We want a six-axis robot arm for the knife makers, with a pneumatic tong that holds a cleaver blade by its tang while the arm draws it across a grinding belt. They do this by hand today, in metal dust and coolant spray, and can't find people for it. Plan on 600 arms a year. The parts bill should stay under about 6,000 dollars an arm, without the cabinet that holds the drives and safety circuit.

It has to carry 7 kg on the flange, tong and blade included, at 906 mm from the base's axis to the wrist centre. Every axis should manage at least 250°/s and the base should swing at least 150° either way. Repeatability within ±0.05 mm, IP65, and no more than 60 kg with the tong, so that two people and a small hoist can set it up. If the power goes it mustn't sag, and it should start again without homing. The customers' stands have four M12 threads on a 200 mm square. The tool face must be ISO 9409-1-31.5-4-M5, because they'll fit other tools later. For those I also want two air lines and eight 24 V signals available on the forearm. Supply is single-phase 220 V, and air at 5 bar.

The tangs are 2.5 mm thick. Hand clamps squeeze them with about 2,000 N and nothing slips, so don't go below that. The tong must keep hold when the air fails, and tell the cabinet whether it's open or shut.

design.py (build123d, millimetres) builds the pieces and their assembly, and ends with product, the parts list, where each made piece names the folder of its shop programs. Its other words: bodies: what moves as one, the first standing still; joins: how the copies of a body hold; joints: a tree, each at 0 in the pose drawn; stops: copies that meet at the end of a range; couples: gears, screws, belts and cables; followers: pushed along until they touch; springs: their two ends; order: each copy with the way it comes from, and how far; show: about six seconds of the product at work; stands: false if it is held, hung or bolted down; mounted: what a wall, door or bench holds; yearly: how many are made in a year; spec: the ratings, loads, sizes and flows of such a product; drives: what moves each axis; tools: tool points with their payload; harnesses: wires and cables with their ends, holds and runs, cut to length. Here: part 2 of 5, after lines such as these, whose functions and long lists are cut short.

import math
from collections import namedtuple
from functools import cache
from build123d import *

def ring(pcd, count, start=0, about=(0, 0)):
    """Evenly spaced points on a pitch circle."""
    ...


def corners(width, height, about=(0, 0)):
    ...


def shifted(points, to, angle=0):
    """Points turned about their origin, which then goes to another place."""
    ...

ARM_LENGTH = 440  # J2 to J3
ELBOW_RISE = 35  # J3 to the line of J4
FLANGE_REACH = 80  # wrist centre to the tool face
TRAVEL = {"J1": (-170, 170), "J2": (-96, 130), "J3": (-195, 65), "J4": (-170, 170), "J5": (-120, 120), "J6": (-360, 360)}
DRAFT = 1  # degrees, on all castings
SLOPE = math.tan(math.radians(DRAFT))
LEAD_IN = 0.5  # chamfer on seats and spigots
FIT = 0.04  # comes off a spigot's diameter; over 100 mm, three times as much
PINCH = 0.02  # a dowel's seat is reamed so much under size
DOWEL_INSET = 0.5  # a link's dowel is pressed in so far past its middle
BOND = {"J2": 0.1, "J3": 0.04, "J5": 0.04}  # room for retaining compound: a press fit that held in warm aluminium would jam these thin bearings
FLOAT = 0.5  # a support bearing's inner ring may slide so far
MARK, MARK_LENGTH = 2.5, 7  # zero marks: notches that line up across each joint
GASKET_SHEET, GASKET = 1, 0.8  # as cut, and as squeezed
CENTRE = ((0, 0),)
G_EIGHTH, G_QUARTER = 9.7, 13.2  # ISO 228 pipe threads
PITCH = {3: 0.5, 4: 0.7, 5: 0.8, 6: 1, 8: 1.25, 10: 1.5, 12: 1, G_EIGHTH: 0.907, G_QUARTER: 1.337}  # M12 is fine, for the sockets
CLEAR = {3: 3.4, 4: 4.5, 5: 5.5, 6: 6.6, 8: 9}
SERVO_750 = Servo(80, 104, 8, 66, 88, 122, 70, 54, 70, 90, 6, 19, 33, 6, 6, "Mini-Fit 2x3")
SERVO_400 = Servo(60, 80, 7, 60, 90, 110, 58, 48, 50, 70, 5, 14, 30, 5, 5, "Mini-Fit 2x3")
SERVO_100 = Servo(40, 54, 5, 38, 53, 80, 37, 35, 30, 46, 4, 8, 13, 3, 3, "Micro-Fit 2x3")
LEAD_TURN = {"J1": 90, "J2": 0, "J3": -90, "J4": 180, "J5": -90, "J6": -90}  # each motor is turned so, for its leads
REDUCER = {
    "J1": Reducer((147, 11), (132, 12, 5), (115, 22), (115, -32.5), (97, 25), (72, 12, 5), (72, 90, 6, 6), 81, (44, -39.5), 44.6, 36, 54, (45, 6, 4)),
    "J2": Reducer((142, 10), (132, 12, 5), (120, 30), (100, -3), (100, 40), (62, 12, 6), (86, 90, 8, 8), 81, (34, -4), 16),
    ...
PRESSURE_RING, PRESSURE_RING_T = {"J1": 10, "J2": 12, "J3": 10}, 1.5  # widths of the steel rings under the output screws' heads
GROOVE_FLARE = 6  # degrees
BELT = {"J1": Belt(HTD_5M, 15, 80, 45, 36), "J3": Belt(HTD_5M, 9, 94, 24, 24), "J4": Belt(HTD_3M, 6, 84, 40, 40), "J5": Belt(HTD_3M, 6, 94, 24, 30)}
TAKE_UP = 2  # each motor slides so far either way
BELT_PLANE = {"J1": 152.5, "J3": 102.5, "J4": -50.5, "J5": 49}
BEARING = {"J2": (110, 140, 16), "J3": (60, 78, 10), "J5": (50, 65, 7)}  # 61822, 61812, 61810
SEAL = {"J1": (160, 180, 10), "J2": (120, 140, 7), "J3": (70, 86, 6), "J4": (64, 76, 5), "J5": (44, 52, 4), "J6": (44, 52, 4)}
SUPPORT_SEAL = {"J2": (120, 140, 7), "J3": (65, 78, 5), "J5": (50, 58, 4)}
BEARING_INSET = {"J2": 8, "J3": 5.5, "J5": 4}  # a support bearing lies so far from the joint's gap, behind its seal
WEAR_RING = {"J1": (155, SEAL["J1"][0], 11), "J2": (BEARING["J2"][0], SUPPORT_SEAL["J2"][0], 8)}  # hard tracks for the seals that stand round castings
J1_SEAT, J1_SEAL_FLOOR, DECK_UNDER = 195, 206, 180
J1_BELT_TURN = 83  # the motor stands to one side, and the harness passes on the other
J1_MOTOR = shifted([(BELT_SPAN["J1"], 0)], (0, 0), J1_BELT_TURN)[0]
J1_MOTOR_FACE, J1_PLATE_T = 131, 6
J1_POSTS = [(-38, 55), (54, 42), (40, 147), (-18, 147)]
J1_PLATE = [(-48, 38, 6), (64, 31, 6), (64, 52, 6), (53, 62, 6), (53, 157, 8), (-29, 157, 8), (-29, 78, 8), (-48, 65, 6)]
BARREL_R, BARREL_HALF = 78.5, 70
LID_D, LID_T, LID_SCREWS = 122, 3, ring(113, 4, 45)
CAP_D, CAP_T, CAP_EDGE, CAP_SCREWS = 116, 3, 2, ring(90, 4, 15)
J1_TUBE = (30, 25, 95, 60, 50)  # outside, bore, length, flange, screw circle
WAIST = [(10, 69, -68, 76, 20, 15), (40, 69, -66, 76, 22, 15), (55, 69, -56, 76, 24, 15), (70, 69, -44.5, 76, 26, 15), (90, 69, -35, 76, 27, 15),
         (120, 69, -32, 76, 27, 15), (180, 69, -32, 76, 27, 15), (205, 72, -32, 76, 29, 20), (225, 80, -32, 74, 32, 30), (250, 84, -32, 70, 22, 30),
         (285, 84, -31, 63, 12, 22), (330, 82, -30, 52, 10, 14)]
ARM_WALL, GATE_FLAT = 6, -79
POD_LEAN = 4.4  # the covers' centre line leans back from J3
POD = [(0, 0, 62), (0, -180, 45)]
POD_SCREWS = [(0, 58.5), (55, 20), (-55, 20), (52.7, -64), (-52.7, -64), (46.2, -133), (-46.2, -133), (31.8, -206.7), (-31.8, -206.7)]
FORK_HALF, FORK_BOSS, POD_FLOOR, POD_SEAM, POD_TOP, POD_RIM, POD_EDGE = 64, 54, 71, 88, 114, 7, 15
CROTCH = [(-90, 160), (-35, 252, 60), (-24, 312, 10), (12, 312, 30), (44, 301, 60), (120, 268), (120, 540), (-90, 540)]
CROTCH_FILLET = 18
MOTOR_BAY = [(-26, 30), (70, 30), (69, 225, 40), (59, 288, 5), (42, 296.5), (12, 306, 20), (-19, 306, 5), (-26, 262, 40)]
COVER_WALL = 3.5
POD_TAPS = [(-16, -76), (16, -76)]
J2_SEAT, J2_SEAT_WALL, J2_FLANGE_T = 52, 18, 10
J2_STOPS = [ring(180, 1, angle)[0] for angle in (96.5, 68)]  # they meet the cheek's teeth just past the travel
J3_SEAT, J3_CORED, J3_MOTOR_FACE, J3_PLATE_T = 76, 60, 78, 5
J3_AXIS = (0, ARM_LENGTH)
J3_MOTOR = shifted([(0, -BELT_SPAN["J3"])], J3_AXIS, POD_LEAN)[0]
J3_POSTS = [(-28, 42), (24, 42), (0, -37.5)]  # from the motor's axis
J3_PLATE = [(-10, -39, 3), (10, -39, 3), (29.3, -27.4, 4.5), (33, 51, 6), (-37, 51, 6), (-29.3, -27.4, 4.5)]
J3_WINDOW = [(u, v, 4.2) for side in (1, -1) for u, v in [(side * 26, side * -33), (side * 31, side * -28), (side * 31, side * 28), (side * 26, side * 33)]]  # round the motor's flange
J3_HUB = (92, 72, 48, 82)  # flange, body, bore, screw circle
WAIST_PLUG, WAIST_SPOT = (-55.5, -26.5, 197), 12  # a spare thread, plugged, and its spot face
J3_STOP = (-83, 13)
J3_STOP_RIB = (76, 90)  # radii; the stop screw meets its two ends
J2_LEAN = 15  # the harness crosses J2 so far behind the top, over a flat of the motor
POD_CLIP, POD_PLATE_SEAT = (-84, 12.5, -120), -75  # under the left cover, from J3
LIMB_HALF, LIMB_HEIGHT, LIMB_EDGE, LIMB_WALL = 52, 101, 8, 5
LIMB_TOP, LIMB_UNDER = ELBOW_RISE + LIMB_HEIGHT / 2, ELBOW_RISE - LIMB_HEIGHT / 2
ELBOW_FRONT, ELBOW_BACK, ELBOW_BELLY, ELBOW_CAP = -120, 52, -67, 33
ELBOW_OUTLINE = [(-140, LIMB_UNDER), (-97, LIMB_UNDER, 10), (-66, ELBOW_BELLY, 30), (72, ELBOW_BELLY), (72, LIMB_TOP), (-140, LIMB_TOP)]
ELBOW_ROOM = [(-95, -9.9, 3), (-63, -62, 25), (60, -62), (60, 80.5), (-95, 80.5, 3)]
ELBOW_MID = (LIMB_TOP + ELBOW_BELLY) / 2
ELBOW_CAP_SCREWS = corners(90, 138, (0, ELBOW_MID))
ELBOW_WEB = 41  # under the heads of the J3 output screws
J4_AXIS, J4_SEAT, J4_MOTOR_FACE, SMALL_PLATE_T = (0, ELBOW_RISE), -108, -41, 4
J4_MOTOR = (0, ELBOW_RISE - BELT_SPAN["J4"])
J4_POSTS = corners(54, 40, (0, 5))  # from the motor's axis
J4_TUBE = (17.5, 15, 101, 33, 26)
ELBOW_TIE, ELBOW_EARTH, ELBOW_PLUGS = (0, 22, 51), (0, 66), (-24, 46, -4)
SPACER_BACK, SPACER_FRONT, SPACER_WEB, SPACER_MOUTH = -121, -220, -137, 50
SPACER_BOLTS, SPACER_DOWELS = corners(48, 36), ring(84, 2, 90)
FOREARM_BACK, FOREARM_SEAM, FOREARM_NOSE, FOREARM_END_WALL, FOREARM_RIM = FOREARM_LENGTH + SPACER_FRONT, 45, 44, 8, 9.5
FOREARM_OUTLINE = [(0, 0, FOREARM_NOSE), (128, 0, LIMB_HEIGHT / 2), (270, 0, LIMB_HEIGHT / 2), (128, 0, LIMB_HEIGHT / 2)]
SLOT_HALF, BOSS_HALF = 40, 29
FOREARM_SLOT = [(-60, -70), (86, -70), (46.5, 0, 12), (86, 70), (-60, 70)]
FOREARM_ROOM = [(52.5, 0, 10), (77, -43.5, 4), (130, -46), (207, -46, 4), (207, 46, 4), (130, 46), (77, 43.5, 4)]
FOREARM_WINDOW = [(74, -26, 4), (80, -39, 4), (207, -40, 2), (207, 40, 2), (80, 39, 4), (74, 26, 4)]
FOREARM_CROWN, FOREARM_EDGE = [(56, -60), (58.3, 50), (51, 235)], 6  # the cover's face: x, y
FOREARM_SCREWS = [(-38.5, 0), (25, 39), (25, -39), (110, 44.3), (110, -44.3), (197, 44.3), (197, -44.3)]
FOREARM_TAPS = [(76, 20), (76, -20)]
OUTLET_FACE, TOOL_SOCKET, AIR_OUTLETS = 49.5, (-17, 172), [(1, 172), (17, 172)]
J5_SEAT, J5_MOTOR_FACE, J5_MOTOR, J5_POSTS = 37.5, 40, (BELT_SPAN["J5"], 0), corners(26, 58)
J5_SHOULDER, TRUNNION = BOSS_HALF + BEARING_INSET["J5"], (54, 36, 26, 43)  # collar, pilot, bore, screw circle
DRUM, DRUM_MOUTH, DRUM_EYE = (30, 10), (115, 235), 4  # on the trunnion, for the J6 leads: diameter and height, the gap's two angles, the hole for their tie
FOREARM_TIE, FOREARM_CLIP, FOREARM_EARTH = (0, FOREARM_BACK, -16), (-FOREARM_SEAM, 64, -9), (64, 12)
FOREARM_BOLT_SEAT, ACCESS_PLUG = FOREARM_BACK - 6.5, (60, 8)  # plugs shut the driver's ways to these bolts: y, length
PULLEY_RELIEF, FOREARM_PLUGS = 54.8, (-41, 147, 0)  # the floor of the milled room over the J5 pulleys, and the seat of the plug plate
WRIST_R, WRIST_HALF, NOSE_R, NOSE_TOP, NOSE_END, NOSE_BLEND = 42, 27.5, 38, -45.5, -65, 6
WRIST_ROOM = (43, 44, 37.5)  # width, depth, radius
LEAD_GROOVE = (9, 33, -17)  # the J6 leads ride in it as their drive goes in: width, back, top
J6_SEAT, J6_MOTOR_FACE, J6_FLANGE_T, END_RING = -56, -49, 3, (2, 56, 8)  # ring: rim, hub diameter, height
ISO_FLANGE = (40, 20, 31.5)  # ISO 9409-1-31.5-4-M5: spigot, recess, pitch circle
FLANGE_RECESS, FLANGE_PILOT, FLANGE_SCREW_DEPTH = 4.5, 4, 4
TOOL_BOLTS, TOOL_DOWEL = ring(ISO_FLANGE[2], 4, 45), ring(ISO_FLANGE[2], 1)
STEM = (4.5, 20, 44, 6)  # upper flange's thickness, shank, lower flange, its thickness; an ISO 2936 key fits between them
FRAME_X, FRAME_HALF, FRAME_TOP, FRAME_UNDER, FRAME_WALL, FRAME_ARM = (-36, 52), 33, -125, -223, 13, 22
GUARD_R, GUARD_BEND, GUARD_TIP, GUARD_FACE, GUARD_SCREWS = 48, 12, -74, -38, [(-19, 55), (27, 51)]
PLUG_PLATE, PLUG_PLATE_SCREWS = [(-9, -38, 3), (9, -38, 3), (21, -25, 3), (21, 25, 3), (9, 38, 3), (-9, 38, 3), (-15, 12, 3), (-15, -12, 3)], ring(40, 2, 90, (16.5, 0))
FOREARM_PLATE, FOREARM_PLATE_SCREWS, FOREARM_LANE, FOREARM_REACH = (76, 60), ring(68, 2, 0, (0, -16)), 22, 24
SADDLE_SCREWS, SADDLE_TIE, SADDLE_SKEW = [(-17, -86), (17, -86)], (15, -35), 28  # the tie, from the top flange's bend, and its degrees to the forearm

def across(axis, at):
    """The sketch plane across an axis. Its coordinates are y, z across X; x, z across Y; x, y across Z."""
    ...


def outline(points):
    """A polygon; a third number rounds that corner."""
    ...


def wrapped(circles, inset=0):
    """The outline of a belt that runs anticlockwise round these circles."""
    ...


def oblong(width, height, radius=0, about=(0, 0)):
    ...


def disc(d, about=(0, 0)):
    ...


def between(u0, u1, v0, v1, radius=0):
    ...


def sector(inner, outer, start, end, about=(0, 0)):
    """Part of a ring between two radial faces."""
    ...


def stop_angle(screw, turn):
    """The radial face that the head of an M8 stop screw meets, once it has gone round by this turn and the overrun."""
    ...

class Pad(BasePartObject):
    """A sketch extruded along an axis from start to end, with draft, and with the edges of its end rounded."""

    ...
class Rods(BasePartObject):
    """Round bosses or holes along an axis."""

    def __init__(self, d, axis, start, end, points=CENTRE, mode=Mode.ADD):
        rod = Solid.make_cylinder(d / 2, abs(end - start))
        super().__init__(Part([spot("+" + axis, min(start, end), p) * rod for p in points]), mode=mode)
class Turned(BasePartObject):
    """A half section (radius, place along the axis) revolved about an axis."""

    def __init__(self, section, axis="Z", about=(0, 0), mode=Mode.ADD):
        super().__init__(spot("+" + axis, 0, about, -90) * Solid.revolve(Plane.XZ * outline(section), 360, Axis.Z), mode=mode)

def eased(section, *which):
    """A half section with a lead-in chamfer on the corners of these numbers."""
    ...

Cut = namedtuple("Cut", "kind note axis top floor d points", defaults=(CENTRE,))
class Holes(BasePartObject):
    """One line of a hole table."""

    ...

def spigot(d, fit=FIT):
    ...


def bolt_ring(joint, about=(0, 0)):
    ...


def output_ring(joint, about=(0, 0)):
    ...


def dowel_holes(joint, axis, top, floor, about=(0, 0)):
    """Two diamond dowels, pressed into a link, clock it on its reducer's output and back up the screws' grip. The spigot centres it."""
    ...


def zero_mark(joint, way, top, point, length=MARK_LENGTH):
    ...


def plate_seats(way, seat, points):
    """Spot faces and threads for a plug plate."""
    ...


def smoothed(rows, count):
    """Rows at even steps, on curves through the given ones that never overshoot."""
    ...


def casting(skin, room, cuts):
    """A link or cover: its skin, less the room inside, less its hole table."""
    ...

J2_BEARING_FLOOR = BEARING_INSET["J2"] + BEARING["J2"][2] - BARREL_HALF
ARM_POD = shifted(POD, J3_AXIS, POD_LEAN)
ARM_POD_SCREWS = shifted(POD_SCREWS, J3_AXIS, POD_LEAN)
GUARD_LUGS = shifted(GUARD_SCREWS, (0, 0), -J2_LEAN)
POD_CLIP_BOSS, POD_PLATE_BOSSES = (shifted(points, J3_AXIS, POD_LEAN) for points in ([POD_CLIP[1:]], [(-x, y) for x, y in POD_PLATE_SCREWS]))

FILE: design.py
LOWER_ARM_CUTS = [
    Cut("seat", "J2 drive", "X", BARREL_HALF, J2_SEAT, REDUCER["J2"].flange[0]),
    Cut("tap", "J2 reducer", "X", J2_SEAT, J2_SEAT - 12, 5, bolt_ring("J2")),
    Cut("tap", "J2 stops", "X", BARREL_HALF, BARREL_HALF - 18, 8, J2_STOPS),
    zero_mark("J2", "+X", BARREL_HALF, (-BARREL_R, 0)),
    Cut("drill", "J3 zero mark", "Z", ARM_LENGTH + POD[0][2], ARM_LENGTH + POD[0][2] - 2.5, MARK, [(FORK_BOSS + 7, 0)]),
    Cut("recess", "J3 flange", "X", POD_SEAM, J3_SEAT, REDUCER["J3"].flange[0] + 1, [J3_AXIS]),
    Cut("seat", "J3 reducer and seal", "X", J3_SEAT, FORK_BOSS - 1, REDUCER["J3"].front[0], [J3_AXIS]),
    Cut("tap", "J3 reducer", "X", J3_SEAT, J3_SEAT - 10, 4, bolt_ring("J3", J3_AXIS)),
    Cut("recess", "room for the motor plate", "X", POD_SEAM, J3_MOTOR_FACE, 2 * (POD[1][2] - POD_RIM + 1), [ARM_POD[1][:2]]),
    Cut("pocket", "room for the motor's flange", "X", J3_MOTOR_FACE, POD_FLOOR - 0.5, 8, shifted(J3_WINDOW, J3_MOTOR)),
    Cut("recess", "motor posts", "X", J3_MOTOR_FACE + 2, J3_MOTOR_FACE, 13, shifted(J3_POSTS[:2], J3_MOTOR)),
    Cut("tap", "motor plate", "X", J3_MOTOR_FACE, J3_MOTOR_FACE - 9, 4, shifted(J3_POSTS, J3_MOTOR)),
    Cut("tap", "right cover", "X", POD_SEAM, POD_SEAM - 8, 3, ARM_POD_SCREWS),
    Cut("seat", "J2 bearing and seal", "X", -BARREL_HALF, J2_BEARING_FLOOR, BEARING["J2"][1] + BOND["J2"]),
    Cut("recess", "seats of the guard", "X", GUARD_FACE - 2, GUARD_FACE, 13, GUARD_LUGS),
    Cut("tap", "guard", "X", GUARD_FACE, GUARD_FACE + 8, 4, GUARD_LUGS),
    Cut("recess", "J3 hub flange", "X", -POD_SEAM, -J3_SEAT, J3_HUB[0] + 2, [J3_AXIS]),
    Cut("recess", "J3 hub", "X", -J3_SEAT, 1 - FORK_BOSS, J3_HUB[1] + 0.5, [J3_AXIS]),  # its bearing centres the hub before it is tightened
    Cut("tap", "J3 hub", "X", -J3_SEAT, 10 - J3_SEAT, 4, ring(J3_HUB[3], 6, 0, J3_AXIS)),
    Cut("tap", "harness clip", "X", POD_CLIP[0], POD_CLIP[0] + 10, 4, POD_CLIP_BOSS),
    *plate_seats("-X", POD_PLATE_SEAT, POD_PLATE_BOSSES),
    Cut("tap", "left cover", "X", -POD_SEAM, 8 - POD_SEAM, 3, ARM_POD_SCREWS),
    Cut("recess", "spare thread", "Y", WAIST_PLUG[1] - 7, WAIST_PLUG[1], WAIST_SPOT, [WAIST_PLUG[::2]]),
    Cut("tap", "spare thread", "Y", WAIST_PLUG[1], WAIST_PLUG[1] + 6, 5, [WAIST_PLUG[::2]]),
]
POD_SCREW_SEAT = POD_SEAM + GASKET + 3.5
ARM_COVER_CUTS = [
    Cut("recess", "screw heads", "X", POD_TOP, POD_SCREW_SEAT, 8, POD_SCREWS),
    Cut("drill", "screws", "X", POD_SCREW_SEAT, POD_SEAM, CLEAR[3], POD_SCREWS),
    Cut("tap", "tie mounts", "X", POD_TOP, POD_TOP - 7, 4, POD_TAPS),
]


def waist_section(z, half, front, back, r_front, r_back):
    """Front and back fall away from the parting line by the draft."""
    crown = 1.1 * half * SLOPE
    return across("Z", z) * outline([(0, front - 1.3 * crown), (half, front, r_front), (half, back, r_back), (0, back + crown), (-half, back, r_back), (-half, front, r_front)])


def j3_stop_rib():
    back, forward = (stop_angle(J3_STOP, turn) for turn in TRAVEL["J3"])
    return sector(*J3_STOP_RIB, forward, back + 360, J3_AXIS)


@cache
def lower_arm_skin():
    with BuildPart() as pod:
        Pad(wrapped(ARM_POD, -POD_SEAM * SLOPE), "X", 0, POD_SEAM, DRAFT)
        mirror(about=Plane.YZ)
    with BuildPart() as skin:
        loft([waist_section(*row) for row in smoothed(WAIST, 21)])
        Turned([(0, -BARREL_HALF), (BARREL_R, -BARREL_HALF), (BARREL_R + BARREL_HALF * SLOPE, 0), (BARREL_R, BARREL_HALF), (0, BARREL_HALF)], "X")
        add(pod.part)
        Pad(wrapped([(*screw, 9) for screw in J2_STOPS]), "X", BARREL_HALF - 12, BARREL_HALF)
        Pad(j3_stop_rib(), "X", FORK_BOSS + 2, FORK_HALF + 1.5)
        Pad(oblong(100, 40), "Z", GATE_FLAT, GATE_FLAT - 5, mode=Mode.SUBTRACT)  # where the gate is milled off
    return skin.part


@cache
def lower_arm_fork():
    """The gap in which the elbow swings."""
    with BuildPart() as gap:
        Pad(outline(CROTCH), "X", -FORK_HALF, FORK_HALF)
        fillet([e for side in gap.faces().filter_by(Axis.X) for e in side.edges().filter_by_position(Axis.Z, 0, 320)], CROTCH_FILLET)
        for side in (1, -1):
            r = POD[0][2]
            Turned([(0, side * FORK_BOSS), (r - 1, side * FORK_BOSS, 2), (r - 0.3, side * FORK_HALF), (0, side * FORK_HALF)], "X", J3_AXIS, Mode.SUBTRACT)
        Pad(j3_stop_rib(), "X", FORK_BOSS + 2, FORK_HALF, mode=Mode.SUBTRACT)
    return gap.part


@cache
def lower_arm_room():
    _, half, front, back, r_front, r_back = WAIST[5]
    half, front, back = half - ARM_WALL, front + ARM_WALL, back - ARM_WALL
    with BuildPart() as pockets:
        Pad(wrapped(ARM_POD, POD_RIM), "X", POD_SEAM + 5, POD_FLOOR, edge=3)
        Rods(112, "X", 0, J3_SEAT + 2, [J3_AXIS], Mode.SUBTRACT)
        Pad(between(-60, 90, 200, 245), "X", 0, J3_MOTOR_FACE - 1, mode=Mode.SUBTRACT)
        mirror(about=Plane.YZ)
        Rods(11, "X", 0, J3_MOTOR_FACE + 2, shifted(J3_POSTS, J3_MOTOR), Mode.SUBTRACT)
        Rods(10, "X", POD_CLIP[0], 0, POD_CLIP_BOSS, Mode.SUBTRACT)
        Rods(8, "X", POD_PLATE_SEAT - 2, 0, POD_PLATE_BOSSES, Mode.SUBTRACT)
    with BuildPart() as room:
        Pad(outline([(half, front, r_front - ARM_WALL), (half, back, r_back), (-half, back, r_back), (-half, front, r_front - ARM_WALL)]), "Z", 20, 320)
        Pad(outline(MOTOR_BAY), "X", -FORK_HALF, FORK_HALF, mode=Mode.INTERSECT)
        Pad(outline([(-50, 45), (-20, 45), (-20, 98), (-25, 98), (-37, 69)]), "X", -44, 40)  # cores out the blend into the barrel
        Rods(2 * BARREL_R, "X", J2_SEAT - J2_SEAT_WALL, BARREL_HALF, mode=Mode.SUBTRACT)  # keeps the reducer's threads blind
        Rods(2 * BARREL_R, "X", -BARREL_HALF, J2_BEARING_FLOOR + 5, mode=Mode.SUBTRACT)
        Turned([(0, -75), (66, -75), (66, J2_BEARING_FLOOR + 5), (72, J2_BEARING_FLOOR + 11, 4), (72, 26, 4), (59, 36), (59, 54), (69, 54), (69, 75), (0, 75)], "X")
        for y, z in J2_STOPS:
            Pad(wrapped([(y, z, 9), (0.9 * y, 0.9 * z, 9)]), "X", BARREL_HALF - 27, BARREL_HALF, mode=Mode.SUBTRACT)
        Rods(13, "Y", WAIST_PLUG[1] - 5, WAIST_PLUG[1] + 13, [WAIST_PLUG[::2]], Mode.SUBTRACT)
        for u, v in GUARD_SCREWS:  # two lugs reach round the guard's upper edge from the bearing's wall
            Pad(Rot(0, 0, -J2_LEAN) * between(u - 6, u + 6, v - 6, 82, 4), "X", GUARD_FACE + 1, GUARD_FACE + 13, mode=Mode.SUBTRACT)
            Pad(Rot(0, 0, -J2_LEAN) * between(u - 6, u + 6, 71, 82, 4), "X", -half - 1, GUARD_FACE + 2, mode=Mode.SUBTRACT)
        Rods(10, "X", GUARD_FACE - 2, GUARD_FACE + 2, GUARD_LUGS, Mode.SUBTRACT)
        add(pockets.part)
        Pad(oblong(64, 64 + 2 * TAKE_UP, 14, J3_MOTOR), "X", 0, POD_SEAM + 5)
        Pad(oblong(48, 58, 12, J3_MOTOR), "X", -POD_SEAM, 0)
        Rods(J3_CORED, "X", 0, POD_SEAM, [J3_AXIS])
        Rods(J3_HUB[1] - 4, "X", -POD_SEAM, 0, [J3_AXIS])
        add(lower_arm_fork())
    return room.part


def make_lower_arm():
    return casting(lower_arm_skin(), lower_arm_room(), LOWER_ARM_CUTS)


@cache
def arm_cover_skin():
    with BuildPart() as skin:
        Pad(wrapped(POD), "X", POD_SEAM + GASKET, POD_TOP, 4, edge=POD_EDGE)
    return skin.part


@cache
def arm_cover_room():
    with BuildPart() as room:
        Pad(wrapped(POD, COVER_WALL), "X", POD_SEAM - 5, POD_TOP - COVER_WALL - 0.5, 4, edge=POD_EDGE - COVER_WALL)
        Rods(15, "X", POD_SEAM - 5, POD_TOP, POD_SCREWS, Mode.SUBTRACT)
        Rods(11, "X", POD_TOP - 5.5, POD_TOP, POD_TAPS, Mode.SUBTRACT)
    return room.part


def make_arm_cover():
    return casting(arm_cover_skin(), arm_cover_room(), ARM_COVER_CUTS)


# ================================================================ elbow, its cap, and the spacer of the long forearm
J3_BACK = J3_SEAT + REDUCER["J3"].flange[1]
J3_OUTPUT = J3_BACK - REDUCER["J3"].output[1]
J4_OUTPUT = J4_SEAT - REDUCER["J4"].output[1]
J3_STOP_FACE = LIMB_HALF + 2
J3_BEARING_FLOOR = BEARING_INSET["J3"] + BEARING["J3"][2] - LIMB_HALF
J3_MARK_PAD = (10, 7, 6, 67)  # length, width, height, radius
SADDLE_SEAT = LIMB_TOP + 1.5
ELBOW_PLUG_SCREWS = shifted(PLUG_PLATE_SCREWS, ELBOW_PLUGS[::2], 180)
ELBOW_CUTS = [
    Cut("seat", "J3 output", "X", LIMB_HALF, J3_OUTPUT, REDUCER["J3"].output[0]),
    Cut("drill", "J3 output", "X", J3_OUTPUT, ELBOW_WEB - 2, CLEAR[5], output_ring("J3")),
    dowel_holes("J3", "X", J3_OUTPUT, ELBOW_WEB - 2.5),
    zero_mark("J3", "+X", LIMB_HALF + J3_MARK_PAD[2], (0, J3_MARK_PAD[3] + J3_MARK_PAD[1] / 2 - 0.5), J3_MARK_PAD[2] - 1),
    zero_mark("J4", "-Y", ELBOW_FRONT, (-LIMB_HALF, ELBOW_RISE)),
    Cut("tap", "J3 stop", "X", J3_STOP_FACE, J3_STOP_FACE - 15, 8, [J3_STOP]),
    Cut("seat", "J3 bearing and seal", "X", -LIMB_HALF, J3_BEARING_FLOOR, BEARING["J3"][1] + BOND["J3"]),
    Cut("recess", "J3 screw heads", "X", ELBOW_WEB - 1.5, ELBOW_WEB, 58),
    Cut("recess", "J4 flange", "Y", ELBOW_FRONT, J4_SEAT, REDUCER["J4"].flange[0] + 2, [J4_AXIS]),
    Cut("seat", "J4 reducer", "Y", J4_SEAT, J4_SEAT + 14, REDUCER["J4"].rear[0], [J4_AXIS]),
    Cut("tap", "J4 reducer", "Y", J4_SEAT, J4_SEAT + 9.5, 3, bolt_ring("J4", J4_AXIS)),
    Cut("recess", "motor posts", "Y", J4_MOTOR_FACE - SMALL_PLATE_T + 2, J4_MOTOR_FACE - SMALL_PLATE_T, 14, shifted(J4_POSTS, J4_MOTOR)),
    Cut("tap", "motor plate", "Y", J4_MOTOR_FACE - SMALL_PLATE_T, J4_MOTOR_FACE - SMALL_PLATE_T - 8, 3, shifted(J4_POSTS, J4_MOTOR)),
    Cut("recess", "seat of cable bracket and earth", "Y", ELBOW_TIE[1] + 2, ELBOW_TIE[1], 34, [(0, ELBOW_TIE[2] + 8)]),
    Cut("tap", "cable bracket and earth", "Y", ELBOW_TIE[1], ELBOW_TIE[1] - 10, 4, [ELBOW_TIE[::2], ELBOW_EARTH]),
    *plate_seats("+Y", ELBOW_PLUGS[1], ELBOW_PLUG_SCREWS),
    Cut("tap", "cap", "Y", ELBOW_BACK, ELBOW_BACK - 9, 4, ELBOW_CAP_SCREWS),
    Cut("tap", "conduit bracket", "Z", SADDLE_SEAT, SADDLE_SEAT - 8.5, 4, SADDLE_SCREWS),
]
ELBOW_CAP_SEAT = ELBOW_BACK + GASKET + 4.5
ELBOW_CAP_CUTS = [
    Cut("recess", "screw heads", "Y", ELBOW_BACK + ELBOW_CAP, ELBOW_CAP_SEAT, 8, ELBOW_CAP_SCREWS),
    Cut("drill", "screws", "Y", ELBOW_CAP_SEAT, ELBOW_BACK, CLEAR[4], ELBOW_CAP_SCREWS),
]
J4_SEAL_FLOOR = SPACER_BACK - SEAL["J4"][2]
SPACER_DOWEL_FLOOR = SPACER_FRONT + 5 + DOWEL_INSET
SPACER_CUTS = [  # about the line of J4
    Cut("seat", "J4 seal", "Y", SPACER_BACK, J4_SEAL_FLOOR, SEAL["J4"][1]),
    Cut("seat", "J4 output", "Y", J4_SEAL_FLOOR, J4_OUTPUT, REDUCER["J4"].output[0]),
    Cut("drill", "J4 output", "Y", J4_OUTPUT, SPACER_WEB - 3, CLEAR[3], output_ring("J4")),
    dowel_holes("J4", "Y", J4_OUTPUT, J4_OUTPUT - 4.5),
    zero_mark("J4", "+Y", SPACER_BACK, (-LIMB_HALF, 0)),
    Cut("drill", "cable tube", "Y", J4_OUTPUT, SPACER_WEB - 3, J4_TUBE[0] + 0.5),
    Cut("tap", "cable tube", "Y", J4_OUTPUT, SPACER_WEB - 3, 3, ring(J4_TUBE[4], 2, 90)),
    Cut("recess", "J4 screw heads", "Y", SPACER_WEB - 2, SPACER_WEB, 50),
    Cut("tap", "forearm", "Y", SPACER_FRONT, SPACER_FRONT + 12, 5, SPACER_BOLTS),
    Cut("ream", "dowels", "Y", SPACER_FRONT, SPACER_DOWEL_FLOOR, 5 - PINCH, SPACER_DOWELS),
]


def limb(side_view, front, back):
    """A drafted body of the elbow's section with rounded edges, cut square at both ends."""
    with BuildPart() as body:
        Pad(Face(side_view.outer_wire().offset_2d(LIMB_HALF * SLOPE, Kind.INTERSECTION)), "X", 0, LIMB_HALF, DRAFT)
        fillet(body.faces().sort_by(Axis.X)[-1].edges().sort_by(Axis.Y)[1:-1], LIMB_EDGE)
        mirror(about=Plane.YZ)
        Pad(oblong(300, 300), "Y", front, back, mode=Mode.INTERSECT)
    return body.part


def saddle_seat():
    (x, y), r = SADDLE_SCREWS[1], 6
    return wrapped([(-x, y, r), (0, y, r + 0.5), (x, y, r), (0, y, r + 0.5)])


@cache
def elbow_skin():
    with BuildPart() as skin:
        add(limb(outline(ELBOW_OUTLINE), ELBOW_FRONT, ELBOW_BACK))
        Turned([(0, LIMB_HALF), (14, LIMB_HALF), (9, J3_STOP_FACE, 6), (0, J3_STOP_FACE)], "X", J3_STOP)
        length, width, height, radius = J3_MARK_PAD
        Pad(oblong(length, width, 2, (0, radius)), "X", LIMB_HALF, LIMB_HALF + height, 5)
        Pad(saddle_seat(), "Z", LIMB_TOP - 1, SADDLE_SEAT)
    return skin.part

@cache
def elbow_room():
    inside, plate = LIMB_HALF - LIMB_WALL, J4_MOTOR_FACE - SMALL_PLATE_T
    with BuildPart() as room:
        Pad(outline(ELBOW_ROOM), "X", 0, inside, edge=2.5)
        mirror(about=Plane.YZ)
        Rods(80, "X", ELBOW_WEB - 1.5, LIMB_HALF, mode=Mode.SUBTRACT)
        Rods(88, "X", -LIMB_HALF, J3_BEARING_FLOOR + 1.5, mode=Mode.SUBTRACT)
        Rods(16, "X", 32, LIMB_HALF, [J3_STOP], Mode.SUBTRACT)
        Rods(13, "Y", ELBOW_BACK - 15, ELBOW_BACK + 8, ELBOW_CAP_SCREWS, Mode.SUBTRACT)
        Rods(11, "Z", LIMB_TOP - 12, LIMB_TOP, SADDLE_SCREWS, Mode.SUBTRACT)
        for x, z in shifted(J4_POSTS, J4_MOTOR):  # ribs from the side walls carry the motor plate
            Pad(between(x - math.copysign(4, x), math.copysign(LIMB_HALF, x), z - 5, z + 5, 3), "Y", plate - 12, plate - 1, mode=Mode.SUBTRACT)
            Rods(7.5, "Y", plate - 2, plate + 2, [(x, z)], Mode.SUBTRACT)
        Pad(between(-7, 7, ELBOW_TIE[2] - 5, LIMB_TOP, 3), "Y", ELBOW_TIE[1] - 8, ELBOW_TIE[1] + 2, mode=Mode.SUBTRACT)
        seat = ELBOW_PLUGS[1]
        for x, z in ELBOW_PLUG_SCREWS:  # lugs for the plug plate
            Pad(between(-LIMB_HALF, x + 4.5, z - 4.5, z + 4.5, 3), "Y", seat - 14, seat - 1, mode=Mode.SUBTRACT)
        Rods(8, "Y", seat - 2, seat + 2, ELBOW_PLUG_SCREWS, Mode.SUBTRACT)
        Rods(BEARING["J3"][1] - 5, "X", -LIMB_HALF - 5, 0)
        Turned([(0, -90), (30, -90), (30, J4_SEAT - 2), (41, J4_SEAT - 2), (41, ELBOW_FRONT - 5), (0, ELBOW_FRONT - 5)], "Y", J4_AXIS)
    return room.part


def make_elbow():
    return casting(elbow_skin(), elbow_room(), ELBOW_CUTS)


def elbow_cap_outline(inset=0):
    return oblong(2 * (LIMB_HALF - inset), LIMB_TOP - ELBOW_BELLY - 2 * inset, LIMB_EDGE, (0, ELBOW_MID))


@cache
def elbow_cap_skin():
    with BuildPart() as skin:
        Pad(oblong(2 * LIMB_HALF, LIMB_TOP - ELBOW_BELLY, 0, (0, ELBOW_MID)), "Y", ELBOW_BACK + GASKET, ELBOW_BACK + ELBOW_CAP, 24)
        fillet(skin.edges().filter_by_position(Axis.Y, ELBOW_BACK + 2, ELBOW_BACK + ELBOW_CAP + 1), LIMB_EDGE + 2)
    return skin.part


@cache
def elbow_cap_room():
    with BuildPart() as room:
        Pad(oblong(2 * LIMB_HALF - 6, LIMB_TOP - ELBOW_BELLY - 6, 0, (0, ELBOW_MID)), "Y", ELBOW_BACK - 3, ELBOW_BACK + ELBOW_CAP - 4, 24)
        fillet(room.edges().filter_by_position(Axis.Y, ELBOW_BACK, ELBOW_BACK + ELBOW_CAP), LIMB_EDGE - 2)
        Rods(15, "Y", ELBOW_BACK - 5, ELBOW_BACK + ELBOW_CAP, ELBOW_CAP_SCREWS, Mode.SUBTRACT)
    return room.part


def make_elbow_cap():
    return casting(elbow_cap_skin(), elbow_cap_room(), ELBOW_CAP_CUTS)


@cache
def spacer_skin():
    return limb(between(SPACER_FRONT - 20, SPACER_BACK + 20, -LIMB_HEIGHT / 2, LIMB_HEIGHT / 2), SPACER_FRONT, SPACER_BACK)


@cache
def spacer_room():
    with BuildPart() as room:
        Pad(oblong(2 * (LIMB_HALF - LIMB_WALL), LIMB_HEIGHT - 2 * LIMB_WALL), "Y", SPACER_FRONT + 10, SPACER_WEB - 2)
        fillet(room.edges(), 4)
        Rods(SPACER_MOUTH, "Y", SPACER_FRONT - 5, SPACER_FRONT + 15)
        Turned([(0, SPACER_WEB - 5), (7, SPACER_WEB - 5), (7, J4_OUTPUT + 2), (25, J4_OUTPUT + 2), (35, SPACER_BACK - 2), (35, SPACER_BACK + 5), (0, SPACER_BACK + 5)], "Y")
    return room.part


def make_spacer():
    return casting(spacer_skin(), spacer_room(), SPACER_CUTS)


# ================================================================ forearm, its covers, and the wrist body
J5_BACK = J5_SEAT + REDUCER["J5"].flange[1]
J5_OUTPUT = J5_BACK - REDUCER["J5"].output[1]
J5_BEARING_FACE = J5_SHOULDER + BEARING["J5"][2]
FOREARM_PLUG_SCREWS = shifted(FOREARM_PLATE_SCREWS, FOREARM_PLUGS[1:], -90)
FOREARM_CUTS = [
    Cut("recess", "J5 flange", "X", FOREARM_SEAM, J5_SEAT, REDUCER["J5"].flange[0] + 0.5),
    Cut("seat", "J5 reducer and seal", "X", J5_SEAT, BOSS_HALF - 1, REDUCER["J5"].front[0]),
    Cut("tap", "J5 reducer", "X", J5_SEAT, BOSS_HALF - 1.5, 3, bolt_ring("J5")),
    Cut("recess", "motor posts", "X", J5_MOTOR_FACE + 2, J5_MOTOR_FACE, 12, shifted(J5_POSTS, J5_MOTOR)),
    Cut("tap", "motor plate", "X", J5_MOTOR_FACE, J5_MOTOR_FACE - 8.5, 3, shifted(J5_POSTS, J5_MOTOR)),
    Cut("tap", "right cover", "X", FOREARM_SEAM, FOREARM_SEAM - 7.5, 3, FOREARM_SCREWS),
    Cut("recess", "cable room", "X", -FOREARM_SEAM, -J5_BEARING_FACE, 71),
    Cut("seat", "J5 bearing", "X", -J5_BEARING_FACE, -J5_SHOULDER, BEARING["J5"][1] + BOND["J5"]),
    Cut("seat", "J5 support seal", "X", -J5_SHOULDER, 1 - BOSS_HALF, SUPPORT_SEAL["J5"][1]),
    Cut("tap", "harness clip and earth", "X", -FOREARM_SEAM, 10 - FOREARM_SEAM, 4, [FOREARM_CLIP[1:], FOREARM_EARTH]),
    *plate_seats("-X", FOREARM_PLUGS[0], FOREARM_PLUG_SCREWS),
    Cut("drill", "J5 mark", "Y", 1 - FOREARM_NOSE - 0.5, 2.5 - FOREARM_NOSE, MARK, [(BOSS_HALF + 3, 0)]),
    Cut("tap", "left cover", "X", -FOREARM_SEAM, 7.5 - FOREARM_SEAM, 3, FOREARM_SCREWS),
    Cut("drill", "spacer bolts", "Y", FOREARM_BACK, FOREARM_BACK - FOREARM_END_WALL - 1, CLEAR[5], SPACER_BOLTS),
    *[Cut("pocket", "seat of a spacer bolt", "X", math.copysign(FOREARM_SEAM, x), x - math.copysign(6, x), 8, [(*p, 4.2) for p in corners(9, 19, (FOREARM_BOLT_SEAT - 4.5, z))]) for x, z in SPACER_BOLTS],
    Cut("tap", "ways for the driver", "Y", ACCESS_PLUG[0] - 8, sum(ACCESS_PLUG) + 2, G_EIGHTH, SPACER_BOLTS),
    Cut("ream", "dowels", "Y", FOREARM_BACK, FOREARM_BACK - FOREARM_END_WALL - 1, 5, SPACER_DOWELS),
    Cut("tap", "cable bracket", "Y", FOREARM_BACK, FOREARM_BACK - FOREARM_END_WALL - 2, 4, [FOREARM_TIE[::2]]),
    Cut("recess", "outlet seats", "Z", OUTLET_FACE + 2, OUTLET_FACE, 15.5, [TOOL_SOCKET, *AIR_OUTLETS]),
    Cut("tap", "air outlets", "Z", OUTLET_FACE, OUTLET_FACE - 10, G_EIGHTH, AIR_OUTLETS),
    Cut("tap", "tool socket", "Z", OUTLET_FACE, OUTLET_FACE - 10, 12, [TOOL_SOCKET]),
]
FOREARM_SCREW_SEAT, FOREARM_MOUNT_FACE = FOREARM_SEAM + GASKET + 3, FOREARM_CROWN[1][0]
FOREARM_COVER_CUTS = [
    Cut("recess", "screw heads", "X", FOREARM_MOUNT_FACE + 1, FOREARM_SCREW_SEAT, 6.5, FOREARM_SCREWS),
    Cut("drill", "screws", "X", FOREARM_SCREW_SEAT, FOREARM_SEAM, CLEAR[3], FOREARM_SCREWS),
    Cut("tap", "tie mounts", "X", FOREARM_MOUNT_FACE + 1, FOREARM_MOUNT_FACE - 9, 4, FOREARM_TAPS),
    Cut("recess", "room over the J5 pulley or the coil of leads", "X", PULLEY_RELIEF - 3, PULLEY_RELIEF, 62),
    Cut("recess", "room over the motor's pulley", "X", PULLEY_RELIEF - 3, PULLEY_RELIEF, 39, [J5_MOTOR]),
]


@cache
def forearm_skin():
    with BuildPart() as skin:
        Pad(wrapped(FOREARM_OUTLINE, -FOREARM_SEAM * SLOPE), "X", 0, FOREARM_SEAM, DRAFT)
        mirror(about=Plane.YZ)
        split(bisect_by=across("Y", FOREARM_BACK))
    return skin.part


@cache
def forearm_room():
    with BuildPart() as slot:
        Pad(outline(FOREARM_SLOT), "X", -SLOT_HALF, SLOT_HALF)
        for side in (1, -1):
            Turned([(0, side * BOSS_HALF), (FOREARM_NOSE - 1, side * BOSS_HALF, 1), (FOREARM_NOSE - 0.3, side * SLOT_HALF), (0, side * SLOT_HALF)], "X", mode=Mode.SUBTRACT)
    with BuildPart() as room:
        Pad(outline(FOREARM_ROOM), "X", -34, 34)
        Pad(outline(FOREARM_WINDOW), "X", -FOREARM_SEAM - 5, FOREARM_SEAM + 5)
        Pad(between(J5_MOTOR[0] - 36, J5_MOTOR[0] + 31, -50, 50), "X", J5_MOTOR_FACE - 7, J5_MOTOR_FACE - 2, mode=Mode.SUBTRACT)  # web under the motor plate
        Rods(10, "X", J5_MOTOR_FACE - 3, J5_MOTOR_FACE + 2, shifted(J5_POSTS, J5_MOTOR), Mode.SUBTRACT)
        Pad(oblong(44 + 2 * TAKE_UP, 44, 4, J5_MOTOR), "X", 0, FOREARM_SEAM)
        for x, z in SPACER_BOLTS:
            Pad(between(0.7 * x, 1.6 * x, z - 7.5, z + 7.5, 4), "Y", ACCESS_PLUG[0] - 8, sum(ACCESS_PLUG), mode=Mode.SUBTRACT)
        Pad(oblong(56, 20, 9, (0, TOOL_SOCKET[1])), "Z", OUTLET_FACE - 8, OUTLET_FACE, mode=Mode.SUBTRACT)
        Pad(between(-16, 16, FOREARM_TIE[2] + 7, 22, 6), "Y", FOREARM_BACK - 15, FOREARM_BACK + 5)
        seat = FOREARM_PLUGS[0]
        for y, z in FOREARM_PLUG_SCREWS:  # lugs for the plug plate
            Pad(between(y - 4.5, y + 4.5, z - math.copysign(4.5, z), math.copysign(LIMB_HEIGHT / 2, z), 3), "X", seat + 1, seat + 7, mode=Mode.SUBTRACT)
        Rods(8, "X", seat - 2, seat + 2, FOREARM_PLUG_SCREWS, Mode.SUBTRACT)
        add(slot.part)
        Rods(REDUCER["J5"].front[0] - 4, "X", 0, FOREARM_SEAM + 5)
        Rods(SUPPORT_SEAL["J5"][1] - 4, "X", -FOREARM_SEAM - 5, 0)
        for side, floor in ((1, J5_SEAT), (-1, J5_BEARING_FACE)):
            Rods(64, "X", side * (floor + 2), side * (FOREARM_SEAM + 5))
    return room.part


def make_forearm():
    return casting(forearm_skin(), forearm_room(), FOREARM_CUTS)


def forearm_shell(inset, start, edge):
    """The forearm's outline under the cover's crowned face."""
    with BuildPart() as shell:
        Pad(wrapped(FOREARM_OUTLINE, inset), "X", start, 70, 3)
        with BuildSketch():
            with BuildLine():
                arc = ThreePointArc(*[(x - min(inset, 3.5), y) for x, y in FOREARM_CROWN])
                Polyline(arc @ 1, (0, FOREARM_CROWN[2][1]), (0, FOREARM_CROWN[0][1]), arc @ 0)
            make_face()
        extrude(amount=LIMB_HEIGHT, both=True, mode=Mode.INTERSECT)
        crown = max(shell.faces().filter_by(GeomType.CYLINDER), key=lambda f: f.area)
        fillet(crown.edges().sort_by(Axis.Y)[:-1], edge)
    return shell.part


@cache
def forearm_cover_skin():
    with BuildPart() as skin:
        add(forearm_shell(0, FOREARM_SEAM - 2, FOREARM_EDGE))
        Pad(between(-100, FOREARM_BACK, -100, 100), "X", FOREARM_SEAM + GASKET, 80, 2 * DRAFT, mode=Mode.INTERSECT)
    return skin.part


@cache
def forearm_cover_room():
    with BuildPart() as room:
        add(forearm_shell(4.5, FOREARM_SEAM - 5, 3))
        split(bisect_by=across("Y", FOREARM_BACK - FOREARM_END_WALL))
        Rods(10, "X", FOREARM_SEAM - 5, 70, FOREARM_SCREWS, Mode.SUBTRACT)
        Rods(8, "X", FOREARM_MOUNT_FACE - 7, 70, FOREARM_TAPS, Mode.SUBTRACT)
    return room.part


def make_forearm_cover():
    return casting(forearm_cover_skin(), forearm_cover_room(), FOREARM_COVER_CUTS)


WRIST_PLUG_SEAT = 2 - WRIST_R
WRIST_CUTS = [
    Cut("seat", "J5 output", "X", WRIST_HALF, J5_OUTPUT, REDUCER["J5"].output[0]),
    Cut("recess", "trunnion", "X", -WRIST_HALF, 1 - WRIST_ROOM[0] / 2, TRUNNION[1] + 0.4),  # its bearing centres the trunnion before it is tightened
    Cut("tap", "trunnion", "X", -WRIST_HALF, 1.5 - WRIST_ROOM[0] / 2, 3, ring(TRUNNION[3], 4, 45)),
    Cut("sink", "J5 output", "X", WRIST_ROOM[0] / 2, WRIST_HALF, CLEAR[3], output_ring("J5")),
    dowel_holes("J5", "X", J5_OUTPUT, WRIST_ROOM[0] / 2 - 1),
    zero_mark("J5", "+X", WRIST_HALF, (-WRIST_R, 0), 4),  # these two line up at 90 degrees
    Cut("seat", "J6 drive", "Z", NOSE_END, J6_SEAT, REDUCER["J6"].flange[0]),
    Cut("recess", "J6 motor flange", "Z", J6_SEAT, J6_MOTOR_FACE + 0.3, SERVO_100.across + 1),
    Cut("tap", "end ring", "Z", J6_SEAT, J6_SEAT + 6.5, 3, bolt_ring("J6")),
    Cut("recess", "test plug", "Y", -WRIST_R - 1, WRIST_PLUG_SEAT, 11),
    Cut("tap", "test plug", "Y", WRIST_PLUG_SEAT, WRIST_PLUG_SEAT + 12, 4),
    Cut("drill", "setting block pins", "Y", -NOSE_R, 6 - NOSE_R, 3, [(-7, -38), (7, -38)]),
    Cut("tap", "setting block", "Y", -NOSE_R, 5 - NOSE_R, 3, [(0, -50)]),
]


@cache
def wrist_skin():
    with BuildPart() as skin:
        Rods(2 * NOSE_R, "Z", NOSE_END, 0)
        for side in (1, -1):
            Pad(between(-50, 50, NOSE_TOP, 10), "X", side * WRIST_HALF, side * 50, -2 * DRAFT, mode=Mode.SUBTRACT)
        Turned([(0, -WRIST_HALF), (WRIST_R, -WRIST_HALF), (WRIST_R + WRIST_HALF * SLOPE, 0), (WRIST_R, WRIST_HALF), (0, WRIST_HALF)], "X")
        fillet(skin.edges().filter_by(GeomType.BSPLINE).filter_by(lambda e: abs(math.hypot((e @ 0.5).X, (e @ 0.5).Y) - NOSE_R) < 0.1), NOSE_BLEND)
    return skin.part


@cache
def wrist_room():
    width, depth, radius = WRIST_ROOM
    with BuildPart() as room:
        Turned([(0, -width / 2), (radius, -width / 2, 3), (radius, width / 2, 3), (0, width / 2)], "X")
        Rods(14, "Y", -WRIST_R, 10 - WRIST_R, mode=Mode.SUBTRACT)
        Pad(oblong(width, depth, 6), "Z", NOSE_END, 0)
        Rods(REDUCER["J6"].flange[0] - 4, "Z", NOSE_END - 5, J6_SEAT - 2)
        Rods(TRUNNION[1] - 4, "X", -WRIST_HALF - 5, 0)
    return room.part


def lead_groove():
    width, back, _ = LEAD_GROOVE
    return between(-width / 2, width / 2, WRIST_ROOM[1] / 2 - width, back, 4.2)


def make_wrist_body():
    with BuildPart() as body:
        add(casting(wrist_skin(), wrist_room(), WRIST_CUTS))
        Pad(lead_groove(), "Z", J6_SEAT, LEAD_GROOVE[2], mode=Mode.SUBTRACT)
    return body.part


# ================================================================ turned pieces
def turned(section, cuts=()):
    with BuildPart() as piece:
        Turned(section)
        for cut in cuts:
            Holes(cut)
    return piece.part


def tube_section(outside, bore, length, flange, _):
    return eased([(bore / 2, 3 - length), (outside / 2 - 0.05, 3 - length), (outside / 2 - 0.05, 0), (flange / 2, 0), (flange / 2, 3), (bore / 2, 3)], 0, 1, 5)


def tip_radius(form, teeth):
    return round(teeth * form.pitch / math.tau - form.land, 2)


J1_TUBE_SECTION, J1_TUBE_CUTS = tube_section(*J1_TUBE), [Cut("drill", "screws", "Z", 3, -1, CLEAR[3], ring(J1_TUBE[4], 2, 90))]
J4_TUBE_SECTION, J4_TUBE_CUTS = tube_section(*J4_TUBE), [Cut("drill", "screws", "Z", 3, -1, CLEAR[3], ring(J4_TUBE[4], 2, 90))]


def make_j1_cable_tube():
    return turned(J1_TUBE_SECTION, J1_TUBE_CUTS)


def make_j4_cable_tube():
    return turned(J4_TUBE_SECTION, J4_TUBE_CUTS)


J2_PILOT_FLOOR = J2_FLANGE_T + REDUCER["J2"].rear[1] - 0.3
J2_FLANGE_SECTION = eased([(SERVO_750.pilot / 2, 0), (spigot(REDUCER["J2"].flange[0]), 0), (spigot(REDUCER["J2"].flange[0]), J2_FLANGE_T),
                           (REDUCER["J2"].rear[0] / 2, J2_FLANGE_T), (REDUCER["J2"].rear[0] / 2, J2_PILOT_FLOOR), (SERVO_750.pilot / 2, J2_PILOT_FLOOR)], 0, 1, 3)
J2_FLANGE_CUTS = [Cut("drill", "reducer screws", "Z", J2_FLANGE_T, -1, CLEAR[5], shifted(bolt_ring("J2"), (0, 0), J2_LEAN)),  # the motor's flat faces the harness
                  Cut("tap", "motor", "Z", J2_PILOT_FLOOR, -2, SERVO_750.screw, ring(SERVO_750.pcd, 4, 45))]


def make_j2_motor_flange():
    return turned(J2_FLANGE_SECTION, J2_FLANGE_CUTS)


J6_STEP = J6_MOTOR_FACE - J6_SEAT
J6_PILOT_FLOOR = J6_STEP + J6_FLANGE_T + REDUCER["J6"].rear[1] - 0.3
J6_FLANGE_SECTION = eased([(SERVO_100.pilot / 2, 0), (SERVO_100.across / 2, 0), (SERVO_100.across / 2, J6_STEP), (spigot(REDUCER["J6"].flange[0]), J6_STEP), (spigot(REDUCER["J6"].flange[0]), J6_STEP + J6_FLANGE_T),
                           (REDUCER["J6"].rear[0] / 2, J6_STEP + J6_FLANGE_T), (REDUCER["J6"].rear[0] / 2, J6_PILOT_FLOOR), (SERVO_100.pilot / 2, J6_PILOT_FLOOR)], 0, 3, 5)
J6_FLANGE_CUTS = [Cut("drill", "ring screws", "Z", J6_STEP + J6_FLANGE_T, J6_STEP - 0.5, CLEAR[3], bolt_ring("J6")), Cut("tap", "motor", "Z", J6_PILOT_FLOOR, -1.5, SERVO_100.screw, ring(SERVO_100.pcd, 2, 45 + LEAD_TURN["J6"]))]


def make_j6_motor_flange():
    return turned(J6_FLANGE_SECTION, J6_FLANGE_CUTS)


HUB_TIP, HUB_NECK = -J3_SEAT - J3_BEARING_FLOOR, FORK_BOSS - J3_SEAT + 0.5
HUB_SHOULDER = HUB_TIP + BEARING["J3"][2] + FLOAT
J3_HUB_SECTION = eased([(J3_HUB[2] / 2, HUB_TIP), (spigot(BEARING["J3"][0]), HUB_TIP), (spigot(BEARING["J3"][0]), HUB_SHOULDER), (spigot(SUPPORT_SEAL["J3"][0]), HUB_SHOULDER), (spigot(SUPPORT_SEAL["J3"][0]), HUB_NECK),
                        (spigot(J3_HUB[1]), HUB_NECK), (spigot(J3_HUB[1]), 0), (J3_HUB[0] / 2, 0), (J3_HUB[0] / 2, 4), (J3_HUB[2] / 2 + 4, 4), (J3_HUB[2] / 2, -2)], 0, 1, 3, 5)
J3_HUB_CUTS = [Cut("drill", "screws", "Z", 4, -0.5, CLEAR[4], ring(J3_HUB[3], 6))]


def make_j3_hub():
    return turned(J3_HUB_SECTION, J3_HUB_CUTS)


TRUNNION_COLLAR = J5_BEARING_FACE - WRIST_HALF + FLOAT
TRUNNION_TOP = TRUNNION_COLLAR + 1.5
DRUM_TOP = TRUNNION_TOP + DRUM[1]
TRUNNION_SECTION = eased([(TRUNNION[2] / 2 + 3, -3), (spigot(TRUNNION[1]), -3), (spigot(TRUNNION[1]), 0), (spigot(BEARING["J5"][0]), 0), (spigot(BEARING["J5"][0]), TRUNNION_COLLAR),
                          (TRUNNION[0] / 2, TRUNNION_COLLAR), (TRUNNION[0] / 2, TRUNNION_TOP), (DRUM[0] / 2, TRUNNION_TOP), (DRUM[0] / 2, DRUM_TOP), (TRUNNION[2] / 2, DRUM_TOP), (TRUNNION[2] / 2, 5)], 1, 3, 8)
TRUNNION_CUTS = [Cut("drill", "screws", "Z", TRUNNION_TOP, -0.5, CLEAR[3], ring(TRUNNION[3], 4, 45)),
                 Cut("drill", "tie", "Y", DRUM[0] / 2, TRUNNION[2] / 2 - 2, DRUM_EYE, [(0, TRUNNION_TOP + DRUM_EYE / 2 + 0.5)])]


def make_j5_trunnion():
    with BuildPart() as trunnion:
        add(turned(TRUNNION_SECTION, TRUNNION_CUTS))
        Pad(sector(TRUNNION[2] / 2 - 1, DRUM[0] / 2 + 1, *DRUM_MOUTH), "Z", TRUNNION_TOP, DRUM_TOP, mode=Mode.SUBTRACT)
    return trunnion.part


def sleeve(bore, outside, length):
    return [(bore / 2, 0), (outside / 2, 0), (outside / 2, length), (bore / 2, length)]


def wear_ring_section(joint, stock=0):
    """stock: what the lathe leaves on bore and track for the grinder."""
    bore, track, width = WEAR_RING[joint]
    r, hole = (track - FIT) / 2, bore / 2 - stock
    return [(bore / 2 + LEAD_IN, 0), (r + stock, 0), (r + stock, width - 2 * (LEAD_IN + stock)), (r - LEAD_IN, width), (hole, width), (hole, 3 * (LEAD_IN + stock))]


def make_wear_ring(joint):
    return turned(wear_ring_section(joint))


END_RING_SECTION = eased([(SEAL["J6"][1] / 2, 0), (REDUCER["J6"].flange[0] / 2, 0), (REDUCER["J6"].flange[0] / 2, END_RING[0]), (END_RING[1] / 2, END_RING[0]), (END_RING[1] / 2, END_RING[2]), (SEAL["J6"][1] / 2, END_RING[2])], 4, 5)
END_RING_CUTS = [Cut("drill", "screws", "Z", 0, END_RING[0] + 0.5, CLEAR[3], bolt_ring("J6")),
                 zero_mark("J6", "+Z", END_RING[2], (-END_RING[1] / 2 - 0.5, 0), 4)]


def make_end_ring():
    return turned(END_RING_SECTION, END_RING_CUTS)


J6_BACK = J6_SEAT - J6_FLANGE_T
J6_OUTPUT = J6_BACK - REDUCER["J6"].output[1]
FLANGE_T = FLANGE_REACH + J6_OUTPUT
FLANGE_SCREW_SEAT, FLANGE_PLUG = FLANGE_T - FLANGE_SCREW_DEPTH, spigot(REDUCER["J6"].centre)
TOOL_FLANGE_SECTION = eased([(0, -FLANGE_PILOT), (FLANGE_PLUG, -FLANGE_PILOT), (FLANGE_PLUG, 0), (spigot(ISO_FLANGE[0]), 0), (spigot(ISO_FLANGE[0]), FLANGE_T),
                             (ISO_FLANGE[1] / 2, FLANGE_T), (ISO_FLANGE[1] / 2, FLANGE_T - FLANGE_RECESS), (0, FLANGE_T - FLANGE_RECESS)], 1, 4, 5)
TOOL_FLANGE_CUTS = [
    Cut("recess", "output screw heads", "Z", FLANGE_T, FLANGE_SCREW_SEAT, 5.8, output_ring("J6")),
    Cut("drill", "output screws", "Z", FLANGE_SCREW_SEAT, -0.5, CLEAR[3], output_ring("J6")),
    dowel_holes("J6", "Z", FLANGE_T, -0.5),
    Cut("tap", "tool", "Z", FLANGE_T, -2, 5, TOOL_BOLTS),
    Cut("ream", "tool dowel", "Z", FLANGE_T, -0.5, 5, TOOL_DOWEL),
    zero_mark("J6", "+Z", FLANGE_T, (-ISO_FLANGE[0] / 2 - 0.5, 0), 4),
]


def make_tool_flange():
    return turned(TOOL_FLANGE_SECTION, TOOL_FLANGE_CUTS)


STEM_LENGTH = -FRAME_TOP - FLANGE_REACH
STEM_SECTION = eased([(0, -FLANGE_PILOT), (spigot(ISO_FLANGE[1]), -FLANGE_PILOT), (spigot(ISO_FLANGE[1]), 0), (ISO_FLANGE[0] / 2, 0), (ISO_FLANGE[0] / 2, STEM[0]), (STEM[1] / 2, STEM[0]),
                      (STEM[1] / 2, STEM_LENGTH - STEM[3]), (STEM[2] / 2, STEM_LENGTH - STEM[3]), (STEM[2] / 2, STEM_LENGTH), (0, STEM_LENGTH)], 1, 8)
STEM_CUTS = [Cut("drill", "flange screws", "Z", 0, STEM[0] + 0.5, CLEAR[5], TOOL_BOLTS), Cut("ream", "dowel", "Z", 0, STEM[0] + 0.5, 5 - PINCH, TOOL_DOWEL),
             Cut("tap", "frame screws, and a way for the driver", "Z", STEM_LENGTH, STEM_LENGTH - STEM[3] - 2, 6, TOOL_BOLTS)]


def make_tool_stem():
    return turned(STEM_SECTION, STEM_CUTS)


RING_PULLEY = {"J1": (8.5, J1_SEAT - BELT_PLANE["J1"], 5.5), "J4": (4, BELT_PLANE["J4"] - J4_SEAT, 4)}  # half face, to the reducer's flange, pilot's depth


def ring_pulley_section(joint):
    (half, to_flange, pilot), unit = RING_PULLEY[joint], REDUCER[joint]
    r, seat = tip_radius(BELT[joint].form, BELT[joint].driven), to_flange + unit.shaft[1]
    return eased([(unit.bore / 2, -half), (r, -half), (r, seat + pilot), (unit.hub / 2, seat + pilot), (unit.hub / 2, seat), (unit.bore / 2, seat)], 3)


def ring_pulley_cuts(joint):
    (half, to_flange, _), (pcd, count, thread) = RING_PULLEY[joint], REDUCER[joint].hub_taps
    return [Cut("drill", "screws", "Z", -half, to_flange + REDUCER[joint].shaft[1] + 0.5, CLEAR[thread], ring(pcd, count))]


def groove(form, teeth):
    """One HTD groove, open along x: a round root, flared flanks and rounded tips."""
    tip, flare = tip_radius(form, teeth), math.radians(GROOVE_FLARE)
    apex = tip - form.depth + form.root - form.root / math.sin(flare)
    half, land = (tip - apex) * math.tan(flare), 0.46 * form.pitch
    mouth = math.sqrt(tip ** 2 - half ** 2)
    side = [(mouth, half, form.tip), (mouth, land), (mouth + form.pitch, land)]
    return outline([(apex, 0, form.root), *[(x, -y, *radius) for x, y, *radius in side], *side[::-1]])


def grooves(form, teeth):
    with BuildSketch() as sketch:
        with PolarLocations(0, teeth):
            add(groove(form, teeth))
    return sketch.sketch


def make_ring_pulley(joint):
    with BuildPart() as pulley:
        add(turned(ring_pulley_section(joint), ring_pulley_cuts(joint)))
        extrude(grooves(BELT[joint].form, BELT[joint].driven), RING_PULLEY[joint][0], both=True, mode=Mode.SUBTRACT)
    return pulley.part


# ================================================================ sheet pieces and gaskets
def flat(rim, holes=(), windows=()):
    """A blank: its rim, less round holes (diameter, points) and windows."""
    with BuildSketch() as blank:
        add(rim)
        for window in windows:
            add(window, mode=Mode.SUBTRACT)
        for d, points in holes:
            with Locations(*points):
                Circle(d / 2, mode=Mode.SUBTRACT)
    return blank.face()


def plate(blank, thickness, cuts=()):
    with BuildPart() as piece:
        Pad(blank, "Z", 0, thickness)
        for cut in cuts:
            Holes(cut)
    return piece.part


LID_CUTS = [Cut("sink", "screws", "Z", LID_T, -1, CLEAR[3], LID_SCREWS)]
CAP_CUTS = [Cut("sink", "screws", "Z", CAP_T, -1, CLEAR[3], CAP_SCREWS)]


def make_turret_lid():
    return plate(disc(LID_D), LID_T, LID_CUTS)


def make_shoulder_cap():
    return turned([(0, 0), (CAP_D / 2, 0), (CAP_D / 2, CAP_T, CAP_EDGE), (0, CAP_T)], CAP_CUTS)


def tapped_through(note, thickness, d, points):
    return Cut("tap", note, "Z", thickness, -2 * PITCH[d], d, points)


def servo_holes(servo, turn=0):
    return ring(servo.pcd, 4 if servo.frame > 40 else 2, 45 + turn)


def pressure_ring_blank(joint):
    (pcd, _, screw), width = REDUCER[joint].taps, PRESSURE_RING[joint]
    return flat(disc(pcd + width), [(pcd - width, CENTRE), (CLEAR[screw], output_ring(joint))])


def make_pressure_ring(joint):
    return plate(pressure_ring_blank(joint), PRESSURE_RING_T)

# Motor plates, about the motor's axis: servo, rim, thickness, slots, the way along which the belt is tightened, the slots' screw,
# and the eye by which a spring gauge pulls the belt to its tension.
MOTOR_PLATE = {
    "J1": (SERVO_750, shifted(J1_PLATE, [-v for v in J1_MOTOR]), J1_PLATE_T, shifted(J1_POSTS, [-v for v in J1_MOTOR]), J1_BELT_TURN, 5, (6, 50)),
    "J3": (SERVO_400, J3_PLATE, J3_PLATE_T, J3_POSTS, 90 + POD_LEAN, 4, (-3, 42)),
    "J4": (SERVO_100, [(*p, 4) for p in corners(65, 54, (0, 5))], SMALL_PLATE_T, J4_POSTS, 90, 3, (0, 25)),
    "J5": (SERVO_100, [(*p, 6) for p in corners(50, 68, (3.5, 0))], SMALL_PLATE_T, J5_POSTS, 0, 3, (22, 0)),
}


def motor_plate_blank(joint):
    servo, rim, _, slots, way, screw, eye = MOTOR_PLATE[joint]
    with BuildSketch() as blank:
        add(flat(outline(rim), [(servo.pilot + 0.3, CENTRE), (5, [eye])]))
        with Locations(*slots):
            SlotCenterToCenter(2 * TAKE_UP, CLEAR[screw], rotation=way, mode=Mode.SUBTRACT)
    return blank.face()


def motor_plate_cuts(joint):
    servo, _, thickness, *_ = MOTOR_PLATE[joint]
    return [tapped_through("motor", thickness, servo.screw, servo_holes(servo, LEAD_TURN[joint]))]


def make_motor_plate(joint):
    return plate(motor_plate_blank(joint), MOTOR_PLATE[joint][2], motor_plate_cuts(joint))
